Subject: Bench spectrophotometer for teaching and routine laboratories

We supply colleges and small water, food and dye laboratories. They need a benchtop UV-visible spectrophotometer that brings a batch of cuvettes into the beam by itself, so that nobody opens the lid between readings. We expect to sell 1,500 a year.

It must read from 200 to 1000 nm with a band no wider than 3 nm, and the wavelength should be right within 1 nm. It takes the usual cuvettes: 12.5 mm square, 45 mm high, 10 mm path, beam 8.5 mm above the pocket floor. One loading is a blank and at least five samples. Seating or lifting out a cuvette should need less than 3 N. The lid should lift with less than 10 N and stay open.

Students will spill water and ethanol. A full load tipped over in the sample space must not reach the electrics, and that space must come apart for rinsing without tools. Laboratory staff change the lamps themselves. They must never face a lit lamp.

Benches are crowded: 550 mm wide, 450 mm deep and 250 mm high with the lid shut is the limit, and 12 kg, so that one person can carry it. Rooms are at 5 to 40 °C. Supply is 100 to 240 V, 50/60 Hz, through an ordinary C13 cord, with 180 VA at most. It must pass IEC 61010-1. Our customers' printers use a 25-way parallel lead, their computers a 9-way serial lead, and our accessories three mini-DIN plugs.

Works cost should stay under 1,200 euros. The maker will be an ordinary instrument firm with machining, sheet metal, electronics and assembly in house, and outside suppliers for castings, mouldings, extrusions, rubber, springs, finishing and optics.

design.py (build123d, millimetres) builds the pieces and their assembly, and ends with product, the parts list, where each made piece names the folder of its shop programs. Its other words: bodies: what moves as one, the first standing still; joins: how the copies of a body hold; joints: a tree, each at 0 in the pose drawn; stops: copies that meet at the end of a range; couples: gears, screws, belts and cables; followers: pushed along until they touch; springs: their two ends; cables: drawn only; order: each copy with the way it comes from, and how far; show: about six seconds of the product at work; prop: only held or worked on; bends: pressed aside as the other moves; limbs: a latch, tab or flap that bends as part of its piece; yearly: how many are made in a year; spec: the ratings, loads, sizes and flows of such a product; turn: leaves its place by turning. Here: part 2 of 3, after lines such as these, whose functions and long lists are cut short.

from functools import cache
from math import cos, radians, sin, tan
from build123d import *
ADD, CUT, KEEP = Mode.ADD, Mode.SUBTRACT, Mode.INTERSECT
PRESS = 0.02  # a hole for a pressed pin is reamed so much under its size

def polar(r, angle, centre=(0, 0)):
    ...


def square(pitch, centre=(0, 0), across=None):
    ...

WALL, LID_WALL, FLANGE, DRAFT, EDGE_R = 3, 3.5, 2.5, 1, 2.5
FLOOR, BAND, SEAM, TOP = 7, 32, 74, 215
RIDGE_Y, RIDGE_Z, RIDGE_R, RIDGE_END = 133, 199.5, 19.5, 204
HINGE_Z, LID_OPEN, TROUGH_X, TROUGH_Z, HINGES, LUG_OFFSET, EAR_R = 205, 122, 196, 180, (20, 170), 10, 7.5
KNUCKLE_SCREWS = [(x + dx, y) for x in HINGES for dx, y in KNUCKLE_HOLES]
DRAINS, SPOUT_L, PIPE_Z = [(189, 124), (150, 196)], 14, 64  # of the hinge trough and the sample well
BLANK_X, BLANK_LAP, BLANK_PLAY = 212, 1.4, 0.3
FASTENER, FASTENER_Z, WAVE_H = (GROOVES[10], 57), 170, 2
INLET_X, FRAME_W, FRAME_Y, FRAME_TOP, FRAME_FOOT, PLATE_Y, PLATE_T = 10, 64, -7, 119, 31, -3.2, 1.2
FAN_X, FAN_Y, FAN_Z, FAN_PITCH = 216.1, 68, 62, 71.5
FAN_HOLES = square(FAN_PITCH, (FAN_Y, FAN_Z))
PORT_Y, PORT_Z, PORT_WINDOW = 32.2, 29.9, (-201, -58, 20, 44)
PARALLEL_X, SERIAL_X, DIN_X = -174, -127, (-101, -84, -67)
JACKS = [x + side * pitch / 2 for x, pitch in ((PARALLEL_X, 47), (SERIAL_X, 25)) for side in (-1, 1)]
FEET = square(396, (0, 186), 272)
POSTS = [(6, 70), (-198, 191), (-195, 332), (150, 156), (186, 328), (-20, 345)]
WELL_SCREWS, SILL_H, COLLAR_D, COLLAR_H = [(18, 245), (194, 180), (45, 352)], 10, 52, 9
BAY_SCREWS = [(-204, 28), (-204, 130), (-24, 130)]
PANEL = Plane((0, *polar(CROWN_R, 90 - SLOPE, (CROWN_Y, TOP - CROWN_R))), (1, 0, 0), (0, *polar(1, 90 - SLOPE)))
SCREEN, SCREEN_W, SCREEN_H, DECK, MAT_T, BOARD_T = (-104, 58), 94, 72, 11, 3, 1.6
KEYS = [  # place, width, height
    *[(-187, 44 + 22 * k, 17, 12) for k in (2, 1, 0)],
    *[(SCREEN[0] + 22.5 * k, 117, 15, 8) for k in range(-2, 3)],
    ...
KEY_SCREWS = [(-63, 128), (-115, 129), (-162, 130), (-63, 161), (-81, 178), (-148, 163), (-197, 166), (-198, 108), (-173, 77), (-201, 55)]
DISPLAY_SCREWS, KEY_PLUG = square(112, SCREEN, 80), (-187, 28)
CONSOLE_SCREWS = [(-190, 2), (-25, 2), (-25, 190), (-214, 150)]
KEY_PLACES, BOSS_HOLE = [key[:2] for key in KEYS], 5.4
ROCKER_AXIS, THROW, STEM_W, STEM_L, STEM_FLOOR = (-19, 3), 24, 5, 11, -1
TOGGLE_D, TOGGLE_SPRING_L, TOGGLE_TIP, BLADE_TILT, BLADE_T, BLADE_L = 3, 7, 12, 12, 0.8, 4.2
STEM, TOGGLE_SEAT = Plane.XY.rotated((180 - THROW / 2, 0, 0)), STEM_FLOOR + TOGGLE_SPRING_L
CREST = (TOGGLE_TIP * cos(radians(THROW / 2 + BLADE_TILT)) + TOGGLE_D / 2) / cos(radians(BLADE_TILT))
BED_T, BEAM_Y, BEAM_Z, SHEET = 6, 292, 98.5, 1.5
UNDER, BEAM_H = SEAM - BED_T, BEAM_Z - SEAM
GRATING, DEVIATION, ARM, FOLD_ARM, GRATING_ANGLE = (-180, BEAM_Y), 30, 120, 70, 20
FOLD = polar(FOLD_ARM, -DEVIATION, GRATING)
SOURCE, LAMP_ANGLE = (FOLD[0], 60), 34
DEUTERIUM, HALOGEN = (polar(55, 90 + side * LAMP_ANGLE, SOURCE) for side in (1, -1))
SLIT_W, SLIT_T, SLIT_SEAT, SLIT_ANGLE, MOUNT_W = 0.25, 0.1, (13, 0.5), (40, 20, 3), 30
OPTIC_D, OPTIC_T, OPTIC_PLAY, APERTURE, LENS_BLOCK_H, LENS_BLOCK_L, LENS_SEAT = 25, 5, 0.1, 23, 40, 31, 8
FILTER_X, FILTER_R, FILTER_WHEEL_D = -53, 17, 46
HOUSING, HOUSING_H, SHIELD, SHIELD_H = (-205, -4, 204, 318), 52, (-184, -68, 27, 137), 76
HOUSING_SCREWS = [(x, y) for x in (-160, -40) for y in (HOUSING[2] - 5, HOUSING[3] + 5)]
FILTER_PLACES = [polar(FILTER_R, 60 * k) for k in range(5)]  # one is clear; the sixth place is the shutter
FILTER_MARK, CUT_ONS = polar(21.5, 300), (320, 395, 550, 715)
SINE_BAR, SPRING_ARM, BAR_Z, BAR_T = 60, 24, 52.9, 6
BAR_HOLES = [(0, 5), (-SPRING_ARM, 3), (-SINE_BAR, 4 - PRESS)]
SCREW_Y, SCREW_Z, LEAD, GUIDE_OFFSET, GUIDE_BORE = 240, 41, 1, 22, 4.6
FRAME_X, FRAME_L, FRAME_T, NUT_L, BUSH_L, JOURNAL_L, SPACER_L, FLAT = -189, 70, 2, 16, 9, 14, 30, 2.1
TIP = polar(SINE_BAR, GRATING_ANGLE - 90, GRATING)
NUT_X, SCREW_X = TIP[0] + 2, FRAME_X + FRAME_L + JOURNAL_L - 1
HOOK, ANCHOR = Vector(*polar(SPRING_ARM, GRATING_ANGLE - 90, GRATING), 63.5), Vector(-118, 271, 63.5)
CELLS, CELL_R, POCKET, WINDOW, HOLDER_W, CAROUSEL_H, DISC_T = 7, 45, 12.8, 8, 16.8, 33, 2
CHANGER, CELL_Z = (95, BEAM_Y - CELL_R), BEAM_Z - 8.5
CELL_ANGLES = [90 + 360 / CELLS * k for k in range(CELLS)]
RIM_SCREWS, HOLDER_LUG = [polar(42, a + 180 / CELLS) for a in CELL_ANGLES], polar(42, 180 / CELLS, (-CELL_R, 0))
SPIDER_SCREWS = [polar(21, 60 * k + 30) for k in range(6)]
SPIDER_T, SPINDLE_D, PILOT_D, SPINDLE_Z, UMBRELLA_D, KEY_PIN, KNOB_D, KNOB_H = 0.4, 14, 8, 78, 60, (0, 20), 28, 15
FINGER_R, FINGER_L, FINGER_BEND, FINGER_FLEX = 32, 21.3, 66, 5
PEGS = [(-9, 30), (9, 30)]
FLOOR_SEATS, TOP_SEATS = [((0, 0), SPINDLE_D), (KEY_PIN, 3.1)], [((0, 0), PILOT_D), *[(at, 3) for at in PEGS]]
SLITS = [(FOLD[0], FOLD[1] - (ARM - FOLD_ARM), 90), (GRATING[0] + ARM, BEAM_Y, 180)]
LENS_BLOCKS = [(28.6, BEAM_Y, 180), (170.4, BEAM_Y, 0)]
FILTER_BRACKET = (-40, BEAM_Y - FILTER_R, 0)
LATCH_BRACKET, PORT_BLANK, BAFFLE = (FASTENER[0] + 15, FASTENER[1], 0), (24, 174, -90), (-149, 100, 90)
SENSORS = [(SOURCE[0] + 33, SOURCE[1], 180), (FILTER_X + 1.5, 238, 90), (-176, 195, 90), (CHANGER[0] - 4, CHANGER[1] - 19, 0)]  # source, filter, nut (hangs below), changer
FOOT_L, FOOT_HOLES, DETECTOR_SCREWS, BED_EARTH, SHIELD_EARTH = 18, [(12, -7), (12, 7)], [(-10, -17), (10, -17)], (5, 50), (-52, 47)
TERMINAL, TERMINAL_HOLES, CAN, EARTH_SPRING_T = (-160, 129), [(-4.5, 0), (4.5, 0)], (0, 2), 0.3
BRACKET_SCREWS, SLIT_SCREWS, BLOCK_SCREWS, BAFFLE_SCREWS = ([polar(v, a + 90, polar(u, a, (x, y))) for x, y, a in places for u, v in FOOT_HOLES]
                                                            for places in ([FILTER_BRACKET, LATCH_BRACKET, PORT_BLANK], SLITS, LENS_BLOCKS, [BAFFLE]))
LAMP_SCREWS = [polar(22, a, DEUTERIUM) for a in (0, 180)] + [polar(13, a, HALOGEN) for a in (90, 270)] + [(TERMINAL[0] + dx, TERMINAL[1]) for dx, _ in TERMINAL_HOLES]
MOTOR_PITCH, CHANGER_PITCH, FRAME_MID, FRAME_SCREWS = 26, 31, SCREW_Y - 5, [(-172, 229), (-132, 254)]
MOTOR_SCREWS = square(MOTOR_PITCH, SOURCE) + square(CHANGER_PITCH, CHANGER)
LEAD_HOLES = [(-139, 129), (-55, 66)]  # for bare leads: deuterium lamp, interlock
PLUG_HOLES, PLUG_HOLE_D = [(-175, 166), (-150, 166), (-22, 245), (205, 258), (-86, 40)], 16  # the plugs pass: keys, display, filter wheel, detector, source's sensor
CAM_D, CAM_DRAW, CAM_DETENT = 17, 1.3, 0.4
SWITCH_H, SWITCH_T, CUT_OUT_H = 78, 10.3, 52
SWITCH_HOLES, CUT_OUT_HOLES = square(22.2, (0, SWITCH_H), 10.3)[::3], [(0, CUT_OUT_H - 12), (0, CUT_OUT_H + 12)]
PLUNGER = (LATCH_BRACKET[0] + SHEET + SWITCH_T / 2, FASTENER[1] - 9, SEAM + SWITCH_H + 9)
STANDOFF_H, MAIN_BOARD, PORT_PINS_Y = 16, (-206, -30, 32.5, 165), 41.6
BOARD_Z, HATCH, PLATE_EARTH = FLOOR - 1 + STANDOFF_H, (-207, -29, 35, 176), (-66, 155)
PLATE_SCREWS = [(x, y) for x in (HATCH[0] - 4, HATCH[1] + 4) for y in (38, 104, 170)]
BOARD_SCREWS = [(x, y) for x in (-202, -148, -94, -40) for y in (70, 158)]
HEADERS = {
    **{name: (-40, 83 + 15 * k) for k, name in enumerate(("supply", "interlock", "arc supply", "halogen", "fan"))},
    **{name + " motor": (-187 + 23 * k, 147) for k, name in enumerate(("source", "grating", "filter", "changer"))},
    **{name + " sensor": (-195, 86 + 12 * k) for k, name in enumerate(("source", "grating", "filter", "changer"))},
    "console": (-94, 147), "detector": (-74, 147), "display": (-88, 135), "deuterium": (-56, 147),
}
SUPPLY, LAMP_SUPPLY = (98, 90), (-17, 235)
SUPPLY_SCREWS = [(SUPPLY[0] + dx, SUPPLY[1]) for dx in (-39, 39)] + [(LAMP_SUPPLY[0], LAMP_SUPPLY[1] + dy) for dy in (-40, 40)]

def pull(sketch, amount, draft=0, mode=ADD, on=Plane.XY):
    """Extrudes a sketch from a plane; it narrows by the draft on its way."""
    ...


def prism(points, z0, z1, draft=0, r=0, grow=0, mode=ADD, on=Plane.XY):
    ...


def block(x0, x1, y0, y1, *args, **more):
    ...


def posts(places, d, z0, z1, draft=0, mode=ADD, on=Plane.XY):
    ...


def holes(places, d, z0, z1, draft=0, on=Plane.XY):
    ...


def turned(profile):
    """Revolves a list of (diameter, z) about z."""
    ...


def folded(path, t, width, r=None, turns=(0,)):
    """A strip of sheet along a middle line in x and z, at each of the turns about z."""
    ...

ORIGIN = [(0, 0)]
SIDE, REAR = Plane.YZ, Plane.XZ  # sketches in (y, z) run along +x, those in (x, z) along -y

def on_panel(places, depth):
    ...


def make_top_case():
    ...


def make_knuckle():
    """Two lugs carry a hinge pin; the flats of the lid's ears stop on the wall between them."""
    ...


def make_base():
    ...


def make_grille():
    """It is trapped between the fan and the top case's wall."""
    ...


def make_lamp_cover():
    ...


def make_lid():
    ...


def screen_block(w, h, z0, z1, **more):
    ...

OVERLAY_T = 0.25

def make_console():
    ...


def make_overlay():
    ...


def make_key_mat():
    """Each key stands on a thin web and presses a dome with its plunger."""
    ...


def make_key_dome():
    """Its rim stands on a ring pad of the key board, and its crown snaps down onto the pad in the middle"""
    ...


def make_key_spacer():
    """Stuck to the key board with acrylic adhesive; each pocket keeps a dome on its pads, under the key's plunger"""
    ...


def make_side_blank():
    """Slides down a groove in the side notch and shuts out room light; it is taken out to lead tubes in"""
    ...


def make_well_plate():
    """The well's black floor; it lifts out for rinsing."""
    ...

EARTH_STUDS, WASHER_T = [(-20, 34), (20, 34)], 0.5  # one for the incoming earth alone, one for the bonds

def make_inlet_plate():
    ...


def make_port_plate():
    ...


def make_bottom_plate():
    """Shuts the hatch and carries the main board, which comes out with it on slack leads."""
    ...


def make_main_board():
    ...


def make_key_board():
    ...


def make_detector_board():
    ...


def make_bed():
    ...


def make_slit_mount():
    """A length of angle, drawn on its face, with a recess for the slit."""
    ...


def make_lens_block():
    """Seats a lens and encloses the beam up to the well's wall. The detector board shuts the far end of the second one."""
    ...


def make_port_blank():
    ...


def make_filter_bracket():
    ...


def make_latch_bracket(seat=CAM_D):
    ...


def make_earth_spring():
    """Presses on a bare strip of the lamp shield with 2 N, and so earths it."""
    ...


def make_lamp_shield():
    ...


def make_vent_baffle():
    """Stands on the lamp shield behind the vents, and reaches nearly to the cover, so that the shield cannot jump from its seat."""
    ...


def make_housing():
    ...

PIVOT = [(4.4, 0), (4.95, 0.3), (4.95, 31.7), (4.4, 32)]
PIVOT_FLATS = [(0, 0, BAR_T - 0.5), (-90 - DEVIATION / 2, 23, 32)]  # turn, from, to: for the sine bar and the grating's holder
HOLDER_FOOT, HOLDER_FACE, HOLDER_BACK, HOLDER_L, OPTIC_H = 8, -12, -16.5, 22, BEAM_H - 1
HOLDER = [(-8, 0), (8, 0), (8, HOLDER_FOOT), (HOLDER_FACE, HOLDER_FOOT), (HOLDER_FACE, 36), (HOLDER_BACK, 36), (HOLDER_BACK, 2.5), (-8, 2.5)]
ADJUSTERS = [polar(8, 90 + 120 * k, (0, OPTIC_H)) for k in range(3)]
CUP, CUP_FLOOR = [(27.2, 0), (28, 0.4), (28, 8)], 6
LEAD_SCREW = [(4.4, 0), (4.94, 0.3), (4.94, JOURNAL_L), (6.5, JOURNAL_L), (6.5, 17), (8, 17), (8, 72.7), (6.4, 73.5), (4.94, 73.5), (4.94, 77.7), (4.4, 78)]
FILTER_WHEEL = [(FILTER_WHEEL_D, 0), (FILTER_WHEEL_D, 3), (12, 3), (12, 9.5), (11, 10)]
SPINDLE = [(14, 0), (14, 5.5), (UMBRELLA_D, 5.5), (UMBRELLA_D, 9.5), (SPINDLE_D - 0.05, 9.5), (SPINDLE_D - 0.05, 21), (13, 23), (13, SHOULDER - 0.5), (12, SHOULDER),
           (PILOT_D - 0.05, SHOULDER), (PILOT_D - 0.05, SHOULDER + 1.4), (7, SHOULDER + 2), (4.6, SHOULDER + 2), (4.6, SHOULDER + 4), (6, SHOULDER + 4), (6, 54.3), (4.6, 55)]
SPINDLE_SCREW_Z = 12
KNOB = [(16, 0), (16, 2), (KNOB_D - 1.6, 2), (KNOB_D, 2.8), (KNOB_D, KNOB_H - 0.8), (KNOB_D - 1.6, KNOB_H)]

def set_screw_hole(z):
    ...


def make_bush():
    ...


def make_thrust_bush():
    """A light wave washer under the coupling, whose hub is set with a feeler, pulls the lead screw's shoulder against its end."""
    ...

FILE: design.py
def make_pivot():
    with BuildPart() as p:
        turned(PIVOT)
        for turn, z0, z1 in PIVOT_FLATS:
            block(FLAT, 4, -3, 3, z0, z1, mode=CUT, on=Plane.XY.rotated((0, 0, turn)))
    return p.part


def make_holder():
    """Carries a mirror or the grating with its face on the axis. One screw pulls the cup against three that set tilt and focus; the cup turns on it to set the grooves upright."""
    with BuildPart() as p:
        prism(HOLDER, -HOLDER_L / 2, HOLDER_L / 2, on=REAR)
        holes(ORIGIN, 5, 0, HOLDER_FOOT)
        set_screw_hole(HOLDER_FOOT / 2)
        holes([(0, OPTIC_H)], 3.4, HOLDER_BACK, HOLDER_FACE, on=SIDE)
        holes(ADJUSTERS, 3, HOLDER_BACK, HOLDER_FACE, on=SIDE)
    return p.part


def make_optic_cup():
    with BuildPart() as p:
        turned(CUP)
        holes(ORIGIN, OPTIC_D, CUP_FLOOR, CUP[-1][1])
        holes(ORIGIN, 3, 0, CUP_FLOOR)
    return p.part


def make_sine_bar():
    with BuildPart() as p:
        block(-SINE_BAR - 6, 9, -6, 6, 0, BAR_T, r=4)
        for x, d in BAR_HOLES:
            holes([(x, 0)], d, 0, BAR_T)
        set_screw_hole(BAR_T / 2)
    return p.part


def make_lead_screw():
    with BuildPart() as p:
        turned(LEAD_SCREW)  # M8 x 1
        block(FLAT, 4, -3, 3, 0, JOURNAL_L / 2, mode=CUT)
    return p.part


def make_drive_nut():
    with BuildPart() as p:
        block(-GUIDE_OFFSET - 9, 14, -7, 9.5, 0, NUT_L, r=2)
        holes(ORIGIN, 8, 0, NUT_L)
        holes([(-GUIDE_OFFSET, 0)], GUIDE_BORE, 0, NUT_L)  # loose on the rod, which only keeps it from turning
    return p.part


DRIVE_AXIS = (FRAME_MID - SCREW_Y, UNDER - SCREW_Z)


def frame_blank():
    t = FRAME_T
    with BuildPart() as p:
        folded([(-t / 2, 38), (-t / 2, t / 2), (FRAME_L + t / 2, t / 2), (FRAME_L + t / 2, 46)], t, 54)
        holes([(x - FRAME_X, FRAME_MID - y) for x, y in FRAME_SCREWS], 3.4, 0, t)
        holes(square(MOTOR_PITCH, DRIVE_AXIS), 3.4, FRAME_L, FRAME_L + t, on=SIDE)  # NEMA 14
        holes(square(MOTOR_PITCH, DRIVE_AXIS)[:2], 7, -t, 0, on=SIDE)  # for the screwdriver
    return p.part


def make_drive_frame():
    with BuildPart() as p:
        add(frame_blank())
        holes([DRIVE_AXIS], 8, -FRAME_T, 0, on=SIDE)
        holes([DRIVE_AXIS], 10, FRAME_L, FRAME_L + FRAME_T, on=SIDE)  # both seats are reamed in line after bending
        holes([(DRIVE_AXIS[0] + GUIDE_OFFSET, DRIVE_AXIS[1])], 4 - PRESS, -FRAME_T, FRAME_L + FRAME_T, on=SIDE)
    return p.part


def make_filter_wheel():
    with BuildPart() as p:
        turned(FILTER_WHEEL)
        holes(ORIGIN, 4, 0, 10)
        holes(FILTER_PLACES, 8, 0, 3)
        holes(FILTER_PLACES[:4], 10.2, 0, 1.5)
        holes([FILTER_MARK], 5, 0, 3)  # notches the rim for the home sensor
        set_screw_hole(6.5)
    return p.part


def make_spindle():
    """Its flange sheds spills over the well's collar. Off its key pin the carousel stands 9.5 high, where the knob finds no thread."""
    with BuildPart() as p:
        turned(SPINDLE)  # ends in M6
        holes(ORIGIN, 5, 0, 16)
        holes([KEY_PIN], 3 - PRESS, 0, 12)
        set_screw_hole(SPINDLE_SCREW_Z)
    return p.part


PEG = [(2.7, 0), (3 + PRESS, 0.3), (3 + PRESS, DISC_T), (5, DISC_T), (5, 11), (3.4, 15)]


def make_peg():
    return make_round(*PEG)


def make_knob():
    with BuildPart() as p:
        turned(KNOB)  # knurled
        holes(ORIGIN, 6, 0, 10)
        holes(ORIGIN, 5, 0, 12)
    return p.part


def cell_squares(side):
    with BuildSketch() as s:
        with PolarLocations(CELL_R, CELLS, CELL_ANGLES[0]):
            RectangleRounded(side, side, 1)
    return s.sketch


def holder_section():
    """A pocket, with a lug for its screws on an arm beside the beam."""
    with BuildSketch() as s:
        RectangleRounded(HOLDER_W, HOLDER_W, 1)
        with Locations((-HOLDER_W / 2, 0)):
            Rectangle(2.5, HOLDER_LUG[1], align=Align.MIN)
        with Locations(HOLDER_LUG):
            Circle(3.3)
        RectangleRounded(POCKET, POCKET, 0.4, mode=CUT)
        with Locations((-POCKET / 2, 0)):
            Rectangle(8, 7.5, mode=CUT)  # the spring's finger comes through here
    return s.sketch


def make_cell_holder():
    top = CAROUSEL_H + DISC_T
    with BuildPart() as p:
        pull(holder_section(), top)
        block(-15, 15, HOLDER_W / 2, 30, CAROUSEL_H, top, mode=CUT)
        block(-POCKET / 2, POCKET / 2, -POCKET / 2, POCKET / 2, top - 0.6, top, -45, r=0.4, mode=CUT)
        holes([(0, BEAM_Z - CELL_Z)], WINDOW, -10, 10, on=REAR)
        for z, way in ((0, 1), (CAROUSEL_H, -1)):
            holes([HOLDER_LUG], 3, z, z + 7.5 * way)
            holes([HOLDER_LUG], 2.5, z, z + 9 * way)
    return p.part


def make_carousel_top(seats=TOP_SEATS):
    with BuildPart() as p:
        posts(ORIGIN, 102, 0, DISC_T)
        pull(cell_squares(HOLDER_W + 0.5), DISC_T, mode=CUT)
        for at, d in seats:
            holes([at], d, 0, DISC_T)
        holes(RIM_SCREWS + SPIDER_SCREWS, 3.4, 0, DISC_T)
    return p.part


def make_carousel_floor(seats=FLOOR_SEATS):
    with BuildPart() as p:
        posts(ORIGIN, 94, 0, DISC_T)
        pull(cell_squares(HOLDER_W), DISC_T)
        for at, d in seats:
            holes([at], d, 0, DISC_T)
        holes(RIM_SCREWS, 3.4, 0, DISC_T)
    return p.part


def make_cell_spring():
    """Seven like fingers. Six stand free in empty pockets; the cuvette bends the first back, and is pressed against its pocket's outer wall"""
    root = (FINGER_R, SPIDER_T / 2)
    with BuildPart() as p:
        posts(ORIGIN, 56, 0, SPIDER_T)
        for bend, turns in ((FINGER_BEND + FINGER_FLEX, CELL_ANGLES[:1]), (FINGER_BEND, CELL_ANGLES[1:])):
            knee = polar(FINGER_L, -bend, root)
            folded([(25, SPIDER_T / 2), root, knee, polar(6, -bend - 50, knee)], SPIDER_T, 6, 4 * SPIDER_T, turns)
        holes(ORIGIN, PILOT_D + 0.6, 0, SPIDER_T)
        holes(SPIDER_SCREWS, 3.4, 0, SPIDER_T)
    return p.part


# Bought parts
def cross_recess(d, top):
    for w, h in ((0.5, 0.1), (0.1, 0.5)):
        block(-w * d, w * d, -h * d, h * d, top - 0.4 * d, top, mode=CUT)


def make_screw(d, length):
    head, high = {2: (4, 1.6), 2.2: (4.2, 1.8), 2.9: (5.5, 2.4), 3: (5.6, 2.4), 4: (8, 3.1), 4.2: (8, 3.5)}[d]
    tip, point = (0.77 * d, 0.12 * d) if d == int(d) else (0.2 * d, 0.8 * d)
    with BuildPart() as p:
        turned([(tip, -length), (d, point - length), (d, 0), (head, 0), (head, 0.45 * high), (0.6 * head, high)])
        cross_recess(d, high)
    return p.part


def make_sunk_screw(d, length, head):
    with BuildPart() as p:
        turned([(0.8 * d, -length), (d, 0.1 * d - length), (d, (d - head) / 2), (head, 0)])
        cross_recess(d, 0)
    return p.part


def make_nut(d=3, corner=3.17, high=2.4):
    with BuildPart() as p:
        prism([polar(corner, 60 * k + 30) for k in range(6)], 0, high)
        holes(ORIGIN, d, 0, high)
    return p.part


def make_spacer():
    with BuildPart() as p:
        prism([polar(3.17, 60 * k + 30) for k in range(6)], 0, SPACER_L)
        posts(ORIGIN, 3, -4, 0)
        holes(ORIGIN, 3, SPACER_L - 7, SPACER_L)
    return p.part


def make_coupling():
    """Two hubs and the disc that slides between them are drawn as one"""
    with BuildPart() as p:
        posts(ORIGIN, 16, -10, 10)
        for side in (-1, 1):
            holes(ORIGIN, 5, 0.5 * side, 10 * side)
            set_screw_hole(5.5 * side)
    return p.part


def make_slit():
    with BuildPart() as p:
        posts(ORIGIN, 12.7, -SLIT_T, 0)
        block(-SLIT_W / 2, SLIT_W / 2, -2, 2, -SLIT_T, 0, mode=CUT)  # 1.7 nm at 6.9 nm a millimetre, about 2 with the blur
    return p.part


def make_jack_post():
    with BuildPart() as p:
        prism([polar(2.75, 60 * k + 30) for k in range(6)], 0, 5)
        posts(ORIGIN, 3, -6, 0)
        holes(ORIGIN, 2.85, 1, 5)
    return p.part


def make_round(*profile, bore=0):
    with BuildPart() as p:
        turned(profile)
        if bore:
            holes(ORIGIN, bore, profile[0][1], profile[-1][1])
    return p.part


def make_pin(d, length):
    return make_round((0.8 * d, 0), (d, 0.1 * d), (d, length - 0.1 * d), (0.8 * d, length))


def make_optic(sag, t=OPTIC_T):
    """A mirror, grating or lens: t thick on its axis, its rim higher by sag."""
    r = (OPTIC_D - OPTIC_PLAY) / 2
    with BuildPart() as p:
        with BuildSketch(Plane.XZ):
            with BuildLine():
                Polyline((0, t), (0, 0), (r, 0), (r, t + sag))
                TangentArc((0, t), (r, t + sag), tangent=(1, 0))
            make_face()
        revolve(axis=Axis.Z)
    return p.part


def make_motor(side, length, pilot, pitch, screw, shaft):
    with BuildPart() as p:
        block(-side / 2, side / 2, -side / 2, side / 2, -length, 0, r=side / 12)
        posts(ORIGIN, pilot, 0, 1.5)
        holes(square(pitch), screw, -1.5 * screw, 0)
        holes(ORIGIN, shaft + 0.04, -12, 2)
    return p.part


def make_motor_shaft(d, length):
    with BuildPart() as p:
        posts(ORIGIN, d - 0.01, -12, length)
        block(d / 2 - 0.5, d, -d, d, 3, length, mode=CUT)
    return p.part


def make_sensor(height):
    """The low one looks up at the key pin's bright end, the tall ones sideways at the source holder's back, the filter wheel's rim and the drive nut."""
    with BuildPart() as p:
        block(-4, 12, -4, 4, 0, 2, r=1)
        block(4, 12, -4, 4, 2, height, r=1)
        holes(ORIGIN, 3.2, 0, 2)
    return p.part


def make_photodiode():
    with BuildPart() as p:
        block(-8.25, 8.25, -7.5, 7.5, 0, 2.15)
    return p.part


def make_screening_can():
    with BuildPart() as p:
        block(-13.1, 13.1, -13.1, 13.1, -5, 0, r=0.5)
        block(-12.9, 12.9, -12.9, 12.9, -4.8, 0, r=0.3, mode=CUT)
    return p.part


def make_terminal_block():
    with BuildPart() as p:
        block(-13, 13, -6, 6, 0, 12, r=1)
        holes(TERMINAL_HOLES, 3.2, 0, 2)
        holes(TERMINAL_HOLES, 6, 2, 12)
    return p.part


def make_deuterium_lamp():
    with BuildPart() as p:
        block(-27, 27, -16, 16, 0, 2, r=10)
        turned([(30, 2), (30, 52), (22, 59), (6, 62), (4, 67)])
        holes([(-22, 0), (22, 0)], 3.2, 0, 2)
    return p.part


def make_lamp_socket():
    with BuildPart() as p:
        block(-5, 5, -17, 17, 0, 2, r=4)
        turned([(9.5, -8), (9.5, 0), (17, 0), (17, 12)])
        holes([(0, -13), (0, 13)], 3.2, 0, 2)
        holes([(-2, 0), (2, 0)], 0.7, 4, 12)  # G4
    return p.part


def make_halogen_lamp():
    with BuildPart() as p:
        turned([(7, 0), (9, 7), (9, 20), (2, 24)])
        posts([(-2, 0), (2, 0)], 0.7, -7.5, 0)
    return p.part


def make_supply(w, length, h, screws):
    with BuildPart() as p:
        block(-w / 2, w / 2, -length / 2, length / 2, 0, h, r=1)
        block(-w / 2, 12 - w / 2, -length / 2, length / 2, h - 12, h, mode=CUT)  # covered terminals
        holes(screws, 3, 0, 5)
    return p.part


def make_fan():
    with BuildPart() as p:
        block(-40, 40, -40, 40, -25, 0, r=4)
        holes(ORIGIN, 76, -25, 0)
        holes(square(FAN_PITCH), 4.35, -25, 0)
        posts(ORIGIN, 32, -3, 0)
        block(-39, 39, -2, 2, -3, 0)
        block(-2, 2, -39, 39, -3, 0)
        posts(ORIGIN, 8, -18, -3)
    return p.part


def make_fan_rotor():
    with BuildPart() as p:
        posts(ORIGIN, 32, -23, -4)
        with Locations((0, 0, -13.5)):
            with PolarLocations(25, 7):
                Box(22, 20, 1.2, rotation=(45, 0, 0))
        holes(ORIGIN, 8.05, -18, -4)
    return p.part


def blade_line(depth):
    return [(y, -CREST - depth - abs(y) * tan(radians(BLADE_TILT))) for y in (-BLADE_L, 0, BLADE_L)]


def make_inlet():
    """IEC 60320 C14 with a fuse drawer and a rocker switch."""
    stop, at_axis = STEM_L * sin(radians(THROW / 2)) + STEM_W / 2 * cos(radians(THROW / 2)), SIDE.shift_origin((0, *ROCKER_AXIS))
    seat = blade_line(BLADE_T)
    with BuildPart() as p:
        prism([(-13.5, -31.8), (13.5, -31.8), (24.5, 0), (13.5, 32.5), (-13.5, 32.5), (-24.5, 0)], 0, 3, r=5)
        block(-13.6, 13.6, -28, 28, -28, 4.5, r=2)
        prism([(-12.2, 8), (12.2, 8), (12.2, 19), (7, 24.5), (-7, 24.5), (-12.2, 19)], -13, 5, r=1.5, mode=CUT)
        for x, y, tip in ((-7, 14, 0), (7, 14, 0), (0, 18, 3)):
            block(x - 1, x + 1, y - 2, y + 2, -13, tip)
        block(-12, 12, -4, 6, 4.5, 5.3, r=0.5)
        block(-5, 5, 4, 6, 4, 5.3, mode=CUT)
        block(-11.5, 11.5, -27, -11, 4.5, 5.5, r=1)
        block(-9.2, 9.2, -25.8, -12.2, -4, 5.5, mode=CUT)
        prism([(-stop, 0), (-stop, seat[0][1]), *seat, (stop, seat[0][1]), (stop, 0)], -3, 3, mode=CUT, on=at_axis)  # its walls stop the rocker's stem
        holes([ROCKER_AXIS], 2.05, -11, 11, on=SIDE)
        holes([(-20, 0), (20, 0)], 3.2, 0, 3)
        holes([(-20, 0), (20, 0)], 3.2, 1.8, 3, -45)
    return p.part


def make_rocker():
    with BuildPart() as p:
        prism([(-4, -2), (4, -2), (5.2, 2.6), (0, 3.4), (-5.2, 5.6)], -9, 9, on=SIDE)
        posts(ORIGIN, 2, -11, 11, on=SIDE)
        block(-STEM_W / 2, STEM_W / 2, -STEM_W / 2, STEM_W / 2, 0, STEM_L, on=STEM)  # guides the toggle's spring and plunger
        holes(ORIGIN, TOGGLE_D + 0.1, STEM_FLOOR, STEM_L, on=STEM)
    return p.part


def make_toggle_plunger():
    with BuildPart() as p:
        posts(ORIGIN, TOGGLE_D, TOGGLE_SEAT, TOGGLE_TIP)
        with Locations((0, 0, TOGGLE_TIP)):
            Sphere(TOGGLE_D / 2)
    return p.part


def make_contact_blade():
    """The plunger climbs it and snaps over its fulcrum."""
    with BuildPart() as p:
        prism(blade_line(BLADE_T) + blade_line(0)[::-1], -STEM_W / 2, STEM_W / 2, on=SIDE)
    return p.part


def make_dsub(pitch, ways):
    """D-sub to IEC 60807-3; the serial port's pins are drawn as sockets"""
    half = pitch / 2 - 4.2
    with BuildPart() as p:
        block(-pitch / 2 - 3, pitch / 2 + 3, -6.3, 6.3, -12.5, 0)
        prism([(1.4 - half, -4), (half - 1.4, -4), (half, 4), (-half, 4)], 0, 6, r=2)
        holes([((k - (ways - 1) / 2) * 1.385, -1.4 if k % 2 else 1.4) for k in range(ways)], 1.1, 2, 6)
        holes([(-pitch / 2, 0), (pitch / 2, 0)], 3, -6, 0)
    return p.part


def make_din_socket():
    with BuildPart() as p:
        block(-7, 7, -6.3, 6.7, -13, 0)
        holes(ORIGIN, 9.6, -8, 0)
        posts(ORIGIN, 7.6, -8, 0)
    return p.part


def make_display():
    with BuildPart() as p:
        screen_block(120, 88, 0, BOARD_T)
        screen_block(104, 78, -2.5, BOARD_T + MAT_T)
        holes(DISPLAY_SCREWS, 2.5, 0, BOARD_T)
    return p.part


CAM_Z = -WALL - SHEET - 1  # under cover, latch bracket and the receptacle's flange
CROSS_PIN = CAM_Z - CAM_DRAW - WAVE_H - 1


def make_receptacle():
    """Two ramps draw the cross pin down from the slot, over a crest and into a detent."""
    crest = CAM_DRAW + CAM_DETENT
    with BuildPart() as ramp:
        for angle, drop in ((74, 0.05), (56, crest / 3), (38, 2 * crest / 3), (20, crest), (0, crest), (-25, crest)):
            with BuildSketch(Plane.XZ.rotated((0, 0, angle))):
                Polygon((4.5, 0.5), (4.5, -drop), (8.5, -drop), (8.5, 0.5), align=None)
        loft(ruled=True)
        holes([(0, -CAM_DRAW - 3)], 6, 0, 10, on=SIDE)
    with BuildPart() as p:
        turned([(20, 0), (20, 1), (CAM_D, 1), (CAM_D, 0.9 + SHEET)])
        add([ramp.part, Rot(Z=180) * ramp.part])
        holes(ORIGIN, 5.6, -crest, 3)
        block(-1.4, 1.4, -7.5, 7.5, -crest, 3, r=0.8, mode=CUT)
    return p.part


def make_cover_switch():
    with BuildPart() as p:
        block(-14, 14, SWITCH_H - 8, SWITCH_H + 8, SHEET, SHEET + SWITCH_T, r=2)
        holes(SWITCH_HOLES, 3.1, SHEET, SHEET + SWITCH_T)
        holes([(PLUNGER[1] - FASTENER[1], SHEET + SWITCH_T / 2)], 4.05, -SWITCH_H - 2, -SWITCH_H - 8, on=REAR)
    return p.part


def make_cut_out():
    """Its cap faces the slots where the lamps' air leaves the shield."""
    with BuildPart() as p:
        block(-5, 5, CUT_OUT_H - 16, CUT_OUT_H + 16, -0.5, 0, r=4)
        posts([(0, CUT_OUT_H)], 16, -4, 8)
        holes(CUT_OUT_HOLES, 3.2, -0.5, 0)
    return p.part


def make_fastener():
    with BuildPart() as p:
        turned([(4, CROSS_PIN - 3.5), (5, CROSS_PIN - 2.5), (5, 0), (11, 0), (11, 3.5), (7, 6.5)])
        block(-8.5, 8.5, 0, 11.5, -1.2, 1.2, r=0.3, on=REAR)
        holes([(0, CROSS_PIN)], 2, -3, 3, on=SIDE)
    return p.part


def make_cuvette():
    with BuildPart() as p:
        block(-6.25, 6.25, -6.25, 6.25, 0, 45, r=0.4)
        block(-5, 5, -5, 5, 1.25, 45, mode=CUT)
    return p.part


def on_bed(x, y, turn=0, z=0):
    return Pos(x, y, SEAM + z) * Rot(Z=turn)


def set_screw_at(r, z):
    return Pos(r + 6, 0, z) * Rot(Y=90)


FLIP = Rot(X=180)
AT_INLET = Pos(INLET_X, PLATE_Y, SEAM) * Rot(X=90)
AT_ROCKER = AT_INLET * Pos(0, *ROCKER_AXIS)
AT_STEM = AT_ROCKER * STEM.location
AT_PORTS = Pos(Y=PORT_Y) * Rot(X=90)
AT_FAN = SIDE.location * Pos(FAN_Y, FAN_Z, FAN_X)
AT_GRATING = on_bed(*GRATING, GRATING_ANGLE - DEVIATION / 2, 1)
AT_SOURCE = on_bed(*SOURCE, 90 - LAMP_ANGLE / 2, 1)
AT_FOLD = on_bed(*FOLD, DEVIATION + 180, 1)
AT_OPTICS = [AT_SOURCE, AT_GRATING, AT_FOLD]
AT_LATCH = on_bed(*LATCH_BRACKET) * SIDE.location
AT_STUDS = [*[(AT_INLET * Pos(*at) * FLIP, PLATE_T) for at in EARTH_STUDS], (Pos(*PLATE_EARTH, FLOOR - 1), 1)]
AT_BONDS = [on_bed(*BED_EARTH), on_bed(*SHIELD_EARTH, z=EARTH_SPRING_T)]
AT_BAR = Pos(*GRATING, BAR_Z) * Rot(Z=GRATING_ANGLE + 90)
AT_SCREW = Pos(SCREW_X, SCREW_Y, SCREW_Z) * Rot(Y=-90) * Rot(Z=180)
AT_COUPLING, AT_DRIVE_MOTOR = AT_SCREW * Pos(Z=-1), AT_SCREW * Pos(Z=JOURNAL_L - 1 - FRAME_T - SPACER_L)
AT_FILTER = SIDE.location * Pos(BEAM_Y - FILTER_R, BEAM_Z, FILTER_X)
AT_FILTER_MOTOR = AT_FILTER * Pos(Z=FILTER_BRACKET[0] + SHEET - FILTER_X) * FLIP
AT_DETECTOR = Plane((LENS_BLOCKS[1][0] + LENS_BLOCK_L + BOARD_T, BEAM_Y, BEAM_Z), (0, -1, 0), (-1, 0, 0)).location
AT_CAROUSEL = Pos(*CHANGER, CELL_Z)
SENSOR_PLACES = [on_bed(*at, -BED_T) * FLIP if at == SENSORS[2] else on_bed(*at) for at in SENSORS]
IN_HOLDER = Pos(-OPTIC_T, 0, OPTIC_H) * Rot(Y=90)
SET_SCREWS = [*[(at, r, HOLDER_FOOT / 2) for at, r in zip(AT_OPTICS, (2, FLAT, 2.5))], (AT_BAR, FLAT, BAR_T / 2), (AT_FILTER, 1.5, 6.5), (AT_COUPLING, FLAT, 5.5), (AT_COUPLING, 2, -5.5)]
SPRING_L = (ANCHOR - HOOK).length - 3


def make_return_spring():
    return make_round((5, 0), (5, SPRING_L), bore=4)  # pulls with 1 to 3 N; its hooks lie in the anchor pins' necks


if __name__ == "__main__":
    m3x6, m3x8, m3x10, m4x8, m2x4 = make_screw(3, 6), make_screw(3, 8), make_screw(3, 10), make_screw(4, 8), make_screw(2, 4)
    m3x12, m3x16, m4x16 = make_screw(3, 12), make_screw(3, 16), make_screw(4, 16)
    tap22, tap29, tap42 = make_screw(2.2, 6), make_screw(2.9, 9.5), make_screw(4.2, 16)
    fan_screw, inlet_screw, nut = make_sunk_screw(5, 12, 9), make_sunk_screw(3, 8, 5.6), make_nut()
    set_screw, foot, standoff = make_round((2.3, -6), (3, -5.6), (3, 0)), make_round((13.4, -7), (16, 0)), make_round((4.2, 0), (4.2, STANDOFF_H), bore=3)
    spring_pin, hinge_pin, glass = make_round((3, 0), (3, 9.5), (1.5, 9.5), (1.5, 10.5), (3, 10.5), (3, 12)), make_pin(3, 24), make_round((10, 0), (10, 1.5))
    motor, shaft = make_motor(35, 28, 22, MOTOR_PITCH, 3, 5), make_motor_shaft(5, 16)
    bush, holder, cup, din = make_bush(), make_holder(), make_optic_cup(), make_din_socket()
    slit_mount, lens_block, lens = make_slit_mount(), make_lens_block(), make_optic(-5, 7)
    lock_washer, dome = make_round((8, 0), (8, WASHER_T), bore=4.3), make_key_dome()
    grommet, split_grommet = (make_round((d + 0.5, -7.2), (d + 1.2, -BED_T), (d, -BED_T), (d, 0), (d + 2, 0), (d + 2, 1.2), bore=bore) for d, bore in ((10, 7), (PLUG_HOLE_D, 4)))

    cell_holder, behind = make_cell_holder(), PANEL.location * Pos(Z=-WALL - MAT_T - BOARD_T)
    assembly = Compound(children=[
        Location() * make_base(),  # Base-1
        Location() * make_top_case(),  # Top case-1
        Location() * make_lamp_cover(),  # Lamp cover-1
        Location() * make_lid(),  # Lid-1
        Location() * make_grille(),  # Grille-1
        *[Pos(X=x) * make_knuckle() for x in HINGES],  # Knuckle
        *[Pos(*at, TROUGH_Z + WALL) * tap29 for at in KNUCKLE_SCREWS],  # Knuckle screw
        Pos(*DRAINS[0], TROUGH_Z - WALL - 1) * make_round((11, -130), (11, 0), bore=8),  # Drain hose-1
        Pos(Z=SEAM + FLANGE) * make_well_plate(),  # Well plate-1
        *[SIDE.location * Pos(RIDGE_Y, HINGE_Z, x - 12) * hinge_pin for x in HINGES],  # Hinge pin
        SIDE.location * Pos(0, -BLANK_PLAY, BLANK_X) * make_side_blank(),  # Side blank-1
        Pos(*FASTENER, FASTENER_Z) * make_round((10, 0), (10, WAVE_H), bore=5.3),  # Wave washer-1
        Pos(*FASTENER, FASTENER_Z + WAVE_H) * make_fastener(),  # Fastener-1
        Pos(*FASTENER, FASTENER_Z + WAVE_H + CROSS_PIN) * Rot(Y=90) * Pos(Z=-7) * make_pin(2, 14),  # Cross pin-1
        *[Pos(*at, FLOOR) * foot for at in FEET[1:]],  # Foot
        Pos(*FEET[0], FLOOR - 1) * make_round((13.4, -6), (16, 0)),  # Plate foot-1
        *[on_bed(*at, z=FLANGE) * m4x8 for at in BAY_SCREWS],  # Case screw
        *[on_bed(*at, z=SILL_H) * m4x16 for at in WELL_SCREWS],  # Well screw
        PANEL.location * make_console(),  # Console-1
        PANEL.location * Pos(Z=-OVERLAY_T) * make_overlay(),  # Overlay-1
        behind * Pos(Z=BOARD_T) * make_key_mat(),  # Key mat-1
        behind * Pos(Z=BOARD_T) * make_key_spacer(),  # Key spacer-1
        *[behind * Pos(*at, BOARD_T) * dome for at in KEY_PLACES],  # Key dome
        behind * make_key_board(),  # Key board-1
        behind * make_display(),  # Display-1
        *[behind * Pos(*at) * FLIP * tap22 for at in KEY_SCREWS + DISPLAY_SCREWS],  # Panel screw
        *[at * make_round((7, 0), (7, 0.5), bore=3.2) for at in on_panel(CONSOLE_SCREWS, DECK + WALL + 0.5)],  # Console washer
        *[at * FLIP * tap29 for at in on_panel(CONSOLE_SCREWS, DECK + WALL + 0.5)],  # Console screw
        Pos(Z=FLOOR - 1) * make_bottom_plate(),  # Bottom plate-1
        *[Pos(*at, FLOOR - 1) * FLIP * tap29 for at in PLATE_SCREWS],  # Plate screw
        *[Pos(*at, FLOOR - 1) * standoff for at in BOARD_SCREWS],  # Board standoff
        Pos(Z=BOARD_Z) * make_main_board(),  # Main board-1
        *[Pos(*at, BOARD_Z + BOARD_T) * m3x6 for at in BOARD_SCREWS],  # Board screw
        AT_PORTS * make_port_plate(),  # Port plate-1
        AT_PORTS * Pos(PARALLEL_X, PORT_Z) * make_dsub(47, 25),  # Parallel port-1
        AT_PORTS * Pos(SERIAL_X, PORT_Z) * make_dsub(25, 9),  # Serial port-1
        *[AT_PORTS * Pos(x, PORT_Z) * din for x in DIN_X],  # DIN socket
        *[AT_PORTS * Pos(x, PORT_Z, 1) * make_jack_post() for x in JACKS],  # Jack post
        Pos(*SUPPLY, FLOOR + WALL) * make_supply(159, 97, 30, [(-39, 0), (39, 0)]),  # Power supply-1
        Pos(*LAMP_SUPPLY, FLOOR + WALL) * Rot(Z=90) * make_supply(100, 70, 35, [(-40, 0), (40, 0)]),  # Lamp supply-1
        *[Pos(*at, FLOOR) * FLIP * m3x6 for at in SUPPLY_SCREWS],  # Supply screw
        AT_FAN * make_fan(),  # Fan-1
        AT_FAN * make_fan_rotor(),  # Fan rotor-1
        *[SIDE.location * Pos(*at, FAN_X + 3.1) * fan_screw for at in FAN_HOLES[:2]],  # Fan screw
        AT_INLET * Pos(Z=-PLATE_T) * make_inlet_plate(),  # Inlet plate-1
        AT_INLET * make_inlet(),  # Mains inlet-1
        AT_ROCKER * make_rocker(),  # Rocker-1
        AT_STEM * Pos(Z=STEM_FLOOR) * make_round((TOGGLE_D, 0), (TOGGLE_D, TOGGLE_SPRING_L), bore=2.2),  # Toggle spring-1
        AT_STEM * make_toggle_plunger(),  # Toggle plunger-1
        AT_ROCKER * make_contact_blade(),  # Contact blade-1
        *[AT_INLET * Pos(x, 0, 3) * inlet_screw for x in (-20, 20)],  # Inlet screw
        *[AT_INLET * Pos(x, 0, -PLATE_T) * FLIP * nut for x in (-20, 20)],  # Inlet nut
        *[at * make_round((4, 0), (4, 9.5), (3.1, 10)) for at, _ in AT_STUDS],  # Earth stud
        *[at * Pos(Z=t + WASHER_T) * make_nut(4, 4.04, 3.2) for at, t in AT_STUDS],  # Earth nut
        *[at * lock_washer for at in [at * Pos(Z=t) for at, t in AT_STUDS] + AT_BONDS],  # Toothed washer
        Pos(Z=UNDER) * make_bed(),  # Optical bed-1
        *[on_bed(*at) * tap42 for at in POSTS],  # Bed screw
        *[at * Pos(Z=WASHER_T) * m4x8 for at in AT_BONDS],  # Earth screw
        on_bed(*SHIELD_EARTH) * make_earth_spring(),  # Earth spring-1
        *[on_bed(*at) * grommet for at in LEAD_HOLES],  # Grommet
        *[Pos(*at, UNDER) * FLIP * split_grommet for at in PLUG_HOLES],  # Split grommet
        *[at * motor for at in (Pos(*SOURCE, UNDER), AT_DRIVE_MOTOR)],  # Motor
        *[at * shaft for at in (AT_SOURCE * Pos(Z=-1 - BED_T), AT_DRIVE_MOTOR)],  # Motor shaft
        Pos(*CHANGER, UNDER) * make_motor(42, 40, 22, CHANGER_PITCH, 3, 5),  # Changer motor-1
        Pos(*CHANGER, UNDER) * make_motor_shaft(5, 24),  # Changer motor shaft-1
        *[on_bed(*at) * m3x10 for at in MOTOR_SCREWS],  # Motor screw
        on_bed(*DEUTERIUM) * make_deuterium_lamp(),  # Deuterium lamp-1
        on_bed(*TERMINAL) * make_terminal_block(),  # Terminal block-1
        on_bed(*HALOGEN) * make_lamp_socket(),  # Lamp socket-1
        on_bed(*HALOGEN, z=12) * make_halogen_lamp(),  # Halogen lamp-1
        *[on_bed(*at, z=2) * m3x8 for at in LAMP_SCREWS],  # Lamp screw
        on_bed(sum(SHIELD[:2]) / 2, sum(SHIELD[2:]) / 2, z=SHIELD_H) * FLIP * make_lamp_shield(),  # Lamp shield-1
        on_bed(*BAFFLE, SHIELD_H) * make_vent_baffle(),  # Vent baffle-1
        *[on_bed(*at, z=SHIELD_H + 1) * m3x6 for at in BAFFLE_SCREWS],  # Baffle screw
        *[on_bed(*at, z=SHIELD_H - 1) * FLIP * nut for at in BAFFLE_SCREWS],  # Baffle nut
        *[at * holder for at in AT_OPTICS],  # Optic holder
        *[at * IN_HOLDER * Pos(Z=-CUP_FLOOR) * cup for at in AT_OPTICS],  # Optic cup
        *[at * Pos(HOLDER_BACK, 0, OPTIC_H) * Rot(Y=-90) * m3x10 for at in AT_OPTICS],  # Cup screw
        *[at * Pos(Y=y) * Rot(Z=180) * set_screw_at(OPTIC_T + CUP_FLOOR, z) * set_screw for at in AT_OPTICS for y, z in ADJUSTERS],  # Adjusting screw
        AT_SOURCE * IN_HOLDER * make_optic(1),  # Source mirror-1
        AT_GRATING * IN_HOLDER * make_optic(0.65),  # Grating-1
        *[at * bush for at in (Pos(*GRATING, UNDER - BUSH_L), Pos(FRAME_X + BUSH_L, SCREW_Y, SCREW_Z) * Rot(Y=-90))],  # Bush
        AT_BAR * make_pivot(),  # Pivot-1
        AT_BAR * make_sine_bar(),  # Sine bar-1
        Pos(*TIP, BAR_Z + BAR_T - 12) * make_pin(4, 12),  # Tip pin-1
        *[at * Pos(Z=-10) * spring_pin for at in (Pos(HOOK), Pos(ANCHOR) * FLIP)],  # Anchor pin
        Plane(HOOK, z_dir=ANCHOR - HOOK).location * Pos(Z=1.5) * make_return_spring(),  # Return spring-1
        Pos(FRAME_X, FRAME_MID, UNDER) * FLIP * make_drive_frame(),  # Drive frame-1
        *[Pos(*at, UNDER - FRAME_T) * FLIP * m3x8 for at in FRAME_SCREWS],  # Frame screw
        *[AT_DRIVE_MOTOR * Pos(*at) * make_spacer() for at in square(MOTOR_PITCH)],  # Motor spacer
        *[AT_DRIVE_MOTOR * Pos(*at, SPACER_L + FRAME_T) * m3x6 for at in square(MOTOR_PITCH)],  # Drive screw
        AT_COUPLING * make_coupling(),  # Coupling-1
        AT_COUPLING * Pos(Z=10) * make_round((10, 0), (10, 0.5), bore=5.3),  # Thrust washer-1
        AT_COUPLING * Pos(Z=10.5) * make_thrust_bush(),  # Thrust bush-1
        AT_SCREW * make_lead_screw(),  # Lead screw-1
        SIDE.location * Pos(SCREW_Y, SCREW_Z, NUT_X) * make_drive_nut(),  # Drive nut-1
        SIDE.location * Pos(SCREW_Y - GUIDE_OFFSET, SCREW_Z, FRAME_X - 5) * make_pin(4, FRAME_L + 10),  # Guide rod-1
        *[on_bed(*at) * SIDE.location * slit_mount for at in SLITS],  # Slit mount
        *[on_bed(*at) * SIDE.location * Pos(0, BEAM_H, SLIT_SEAT[1]) * make_slit() for at in SLITS],  # Slit
        *[on_bed(*at, z=SLIT_ANGLE[2]) * m3x8 for at in SLIT_SCREWS],  # Slit screw
        Pos(*FOLD, UNDER + 0.5) * make_pin(5, 14),  # Fold pin-1
        on_bed(*FOLD) * make_round((10, 0), (10, 1), bore=5.3),  # Fold washer-1
        AT_FOLD * IN_HOLDER * make_round((OPTIC_D - OPTIC_PLAY, 0), (OPTIC_D - OPTIC_PLAY, OPTIC_T)),  # Fold mirror-1
        *[on_bed(*at) * SIDE.location * lens_block for at in LENS_BLOCKS],  # Lens block
        *[on_bed(*at) * SIDE.location * Pos(0, BEAM_H, LENS_SEAT) * FLIP * lens for at in LENS_BLOCKS],  # Lens
        *[Pos(*at, UNDER) * FLIP * m3x12 for at in BLOCK_SCREWS],  # Block screw
        on_bed(*FILTER_BRACKET) * make_filter_bracket(),  # Filter bracket-1
        on_bed(*LATCH_BRACKET) * make_latch_bracket(),  # Latch bracket-1
        Pos(*FASTENER, FASTENER_Z + CAM_Z) * make_receptacle(),  # Receptacle-1
        AT_LATCH * make_cover_switch(),  # Cover switch-1
        Pos(PLUNGER) * make_round((4, -6), (4, 0)),  # Switch plunger-1
        *[AT_LATCH * Pos(*at, SHEET + SWITCH_T) * m3x16 for at in SWITCH_HOLES],  # Switch screw
        AT_LATCH * make_cut_out(),  # Thermal cut-out-1
        *[AT_LATCH * Pos(*at, SHEET) * m3x6 for at in CUT_OUT_HOLES],  # Cut-out screw
        *[AT_LATCH * Pos(*at, z) * FLIP * nut for places, z in ((SWITCH_HOLES, 0), (CUT_OUT_HOLES, -0.5)) for at in places],  # Switch nut
        on_bed(*PORT_BLANK) * make_port_blank(),  # Port blank-1
        *[on_bed(*at, z=SHEET) * m3x6 for at in BRACKET_SCREWS],  # Bracket screw
        AT_FILTER_MOTOR * make_motor(20, 30, 15, 16, 2, 4),  # Filter motor-1
        AT_FILTER_MOTOR * make_motor_shaft(4, 14),  # Filter motor shaft-1
        *[AT_FILTER_MOTOR * Pos(*at, SHEET) * m2x4 for at in square(16)],  # Filter motor screw
        AT_FILTER * make_filter_wheel(),  # Filter wheel-1
        AT_FILTER * Pos(*FILTER_PLACES[0]) * glass,  # Order glass 320-1
        AT_FILTER * Pos(*FILTER_PLACES[1]) * glass,  # Order glass 395-1
        AT_FILTER * Pos(*FILTER_PLACES[2]) * glass,  # Order glass 550-1
        AT_FILTER * Pos(*FILTER_PLACES[3]) * glass,  # Order glass 715-1
        *[at * set_screw_at(r, z) * set_screw for at, r, z in SET_SCREWS],  # Set screw
        Pos(*CHANGER, SPINDLE_Z) * set_screw_at(0, SPINDLE_SCREW_Z) * make_round((2.3, -4), (3, -3.6), (3, 0)),  # Spindle screw-1
        *[at * make_sensor(BEAM_H + 3.5) for at in SENSOR_PLACES[:3]],  # Side sensor
        SENSOR_PLACES[3] * make_sensor(8),  # Home sensor-1
        *[at * Pos(Z=2) * m3x6 for at in SENSOR_PLACES],  # Sensor screw
        Pos(Z=SEAM) * make_housing(),  # Monochromator cover-1
        *[on_bed(*at, z=2) * m3x8 for at in HOUSING_SCREWS],  # Cover screw
        AT_DETECTOR * make_detector_board(),  # Detector board-1
        AT_DETECTOR * Pos(Z=BOARD_T) * make_photodiode(),
        AT_DETECTOR * Pos(*CAN) * make_screening_can(),  # Screening can-1
        *[AT_DETECTOR * Pos(*at) * FLIP * m3x8 for at in DETECTOR_SCREWS],  # Detector screw
        Pos(*CHANGER, SPINDLE_Z) * make_spindle(),  # Spindle-1
        AT_CAROUSEL * Pos(*KEY_PIN, -6.5) * make_pin(3, 14),  # Key pin-1
        AT_CAROUSEL * Pos(Z=-DISC_T) * make_carousel_floor(),  # Carousel floor-1
        *[AT_CAROUSEL * Rot(Z=a) * Pos(X=CELL_R) * cell_holder for a in CELL_ANGLES],  # Cell holder
        AT_CAROUSEL * Pos(Z=CAROUSEL_H) * make_carousel_top(),  # Carousel top-1
        *[AT_CAROUSEL * Pos(*at, CAROUSEL_H) * make_peg() for at in PEGS],  # Peg
        AT_CAROUSEL * Pos(Z=CAROUSEL_H - SPIDER_T) * make_cell_spring(),  # Cell spring-1
        *[AT_CAROUSEL * Pos(*at) * end * m3x8 for end in (Pos(Z=CAROUSEL_H + DISC_T), Pos(Z=-DISC_T) * FLIP) for at in RIM_SCREWS],  # Carousel screw
        *[AT_CAROUSEL * Pos(*at, CAROUSEL_H + DISC_T) * m3x6 for at in SPIDER_SCREWS],  # Hub screw
        *[AT_CAROUSEL * Pos(*at, CAROUSEL_H - SPIDER_T) * FLIP * nut for at in SPIDER_SCREWS],  # Hub nut
        AT_CAROUSEL * Pos(Z=CAROUSEL_H + DISC_T) * make_knob(),  # Knob-1
        AT_CAROUSEL * Pos(Y=CELL_R + (POCKET - 12.5) / 2) * make_cuvette(),  # Cuvette-1
    ])


def copies(name, last, first=1):
    return [f"{name}-{k}" for k in range(first, last + 1)]


def made(material, finish, *names, **more):
    return {name: {"folder": name.lower().replace(" ", "_"), "material": material, "finish": finish, **more} for name in names}


def standard(size, *names):
    return {name: {"bought": size} for name in names}


def tapped(places, d, pitch, depth):
    return [{"male": False, "d": d, "pitch": pitch, "from": [*at, 0], "to": [*at, depth]} for at in places]


def put(names, way=(0, 0, 1), travel=60):
    return {"put": [names] if isinstance(names, str) else names, "from": list(way), "travel": travel}


def group(name, first, *steps):
    return {"group": name, "steps": [{"put": [first]}, *steps]}


def hinge(name, at, axis, on="frame", **more):
    return {"name": name, "type": "hinge", "on": on, "moves": name, "at": list(at), "axis": list(axis), **more}


def lifts(name, at, travel, after, on="frame", **how):
    return hinge(name, at, UP, on, type="slide", range=[0, travel], after=after, **how)


def lead(d, colour, *points):
    way = [(Vector(points[min(k + 1, len(points) - 1)]) - Vector(points[max(k - 1, 0)])).normalized() for k in range(len(points))]
    return {"d": d, "finish": colour + " plastic", "through": [["frame", list(at), list(to)] for at, to in zip(points, way)]}


def wires(*points):
    return [lead(1.5, colour, *[(x + aside, y + aside, z) for x, y, z in points]) for colour, aside in (("red", -0.8), ("black", 0.8))]


def arc_leads(pole):
    """The deuterium lamp's anode or one end of its heater: from the lamp to the terminal block, and on to the arc supply in sleeved high-voltage wire."""
    terminal, hole = (TERMINAL[0] + 9 * pole, TERMINAL[1], SEAM + 12), polar(1.6, 120 * pole, LEAD_HOLES[0])
    return [lead(1.5, "white", (*polar(15, 110 - 25 * pole, DEUTERIUM), 84), (terminal[0], 123, 91), terminal),
            lead(2.5, "white", terminal, (terminal[0] + 4, 131, 95 - 3 * pole), (*hole, 90), *through_bed(hole), (-120, 128 + 3 * pole, 56), (-32 + 4 * pole, 183, 52), (-28 + 4 * pole, 191, 33))]


def plug(header):
    """A bight of slack, so that the board can be lowered from its hatch, and the way down to the header."""
    x, y = HEADERS[header]
    return (x, y - 8, 60), (x, y - 45, 58), (x, y - 45, 48), (x, y - 12, 48), (x, y, BOARD_Z + 18), (x, y, BOARD_Z + BOARD_T)


def to_board(header, *points, d=2.5):
    """A sheathed signal cable of several cores."""
    return lead(d, "grey", *points, *plug(header))


def interlock_leads():
    """From the board through the cover's switch and the cut-out, and back."""
    (x, y, _), hole = LATCH_BRACKET, LEAD_HOLES[1]
    switch, cut_out = ([(x + dx, y + side * dy, SEAM + z) for side in (-1, 1)] for dx, dy, z in ((7, 8, SWITCH_H - 8), (8, 4, CUT_OUT_H)))
    home = lambda aside: [(u + aside, v, z) for u, v, z in ((x + 8, y + 20, 112), (x - 8, y + 19, 98), *through_bed(hole), *plug("interlock"))]
    return [lead(2.5, "red", switch[1], (x + 9, y + 16, 134), *home(-1.4)), lead(2.5, "red", switch[0], (x + 14, y - 7, 133), cut_out[0]), lead(2.5, "red", cut_out[1], (x + 15, y + 9, 123), *home(1.4))]


def through_bed(at):
    return (*at, SEAM + 5), (*at, SEAM - 3), (*at, UNDER - 8)


UP, DOWN, RIGHT, LEFT, FRONT, BACK = (0, 0, 1), (0, 0, -1), (1, 0, 0), (-1, 0, 0), (0, 1, 0), (0, -1, 0)
CASE, BLACK, OPEN, KNOB_OFF = "#d8d5cb plastic", "black anodise", {"lid": LID_OPEN}, 8 * 360
STEPPER, SMALL_STEPPER, LARGE_STEPPER = (f"bipolar stepper motor NEMA {size}, 200 steps" for size in ("14, 0.4 A 15 ohm", "8, 0.4 A 10 ohm", "17, 0.8 A 7 ohm"))
MICROSWITCH, GLASSES = "microswitch V3 with pin plunger, normally open, 10 A", [f"Order glass {nm}-1" for nm in CUT_ONS]
OPTIC_WAYS = [Vector(polar(1, angle)) for angle in (90 - LAMP_ANGLE / 2, GRATING_ANGLE - DEVIATION / 2, DEVIATION + 180)]
INLET = "mains inlet IEC 60320 C14 with two T2.5A 5 x 20 fuses and rocker switch (its spring 0.4 x 3, free 10, 4.3 N at 7 long), 250 V, 5 N"
FAN = "fan 80 x 80 x 25, 12 V 2 W, with tacho lead"
ROCKER = tuple(AT_ROCKER.position)
TOGGLE_ENDS = [list((AT_STEM * Pos(Z=depth)).position) for depth in (STEM_FLOOR, TOGGLE_SEAT)]
EARTH_END, STUD_END = ((INLET_X + x, PLATE_Y + 6, SEAM + z) for x, z in EARTH_STUDS)
UNDONE = {"fastener.turn": 90}
(RUN_U, RUN_V, RUN_W, RUN_H), KEY_TILT = KEYS[0], 3.3

product = {
    "name": "Benchtop UV-Vis spectrophotometer with cell changer",
    "yearly": 1500,
    "pieces": {
        **made("ABS V0", CASE, "Base", "Top case", "Console", "Grille"),
        **made("ABS V0", CASE, "Lid", inside="#2b2c36 paint"),
        **made("PC-ABS V0", CASE, "Lamp cover"),
        **made("ABS V0", "black plastic", "Monochromator cover"),
        **made("PA6-GF30", CASE, "Knuckle"),
        **made("PP", "black plastic", "Well plate"),
        **made("PET", "#dcdde2 plastic", "Overlay"),
        **made("PET", "clear", "Key spacer"),
        **made("silicone", "#23283c rubber", "Key mat"),
        **made("steel DC01", "zinc steel", "Inlet plate", "Bottom plate", "Latch bracket", "Drive frame"),
        **made("aluminium 5052-H32", BLACK, "Port plate", "Filter bracket", "Port blank", "Side blank", "Lamp shield", "Vent baffle", "Carousel top", "Carousel floor"),
        **made("aluminium 6061-T6", BLACK, "Optical bed", "Optic cup", "Lens block", "Sine bar", "Filter wheel", "Peg"),
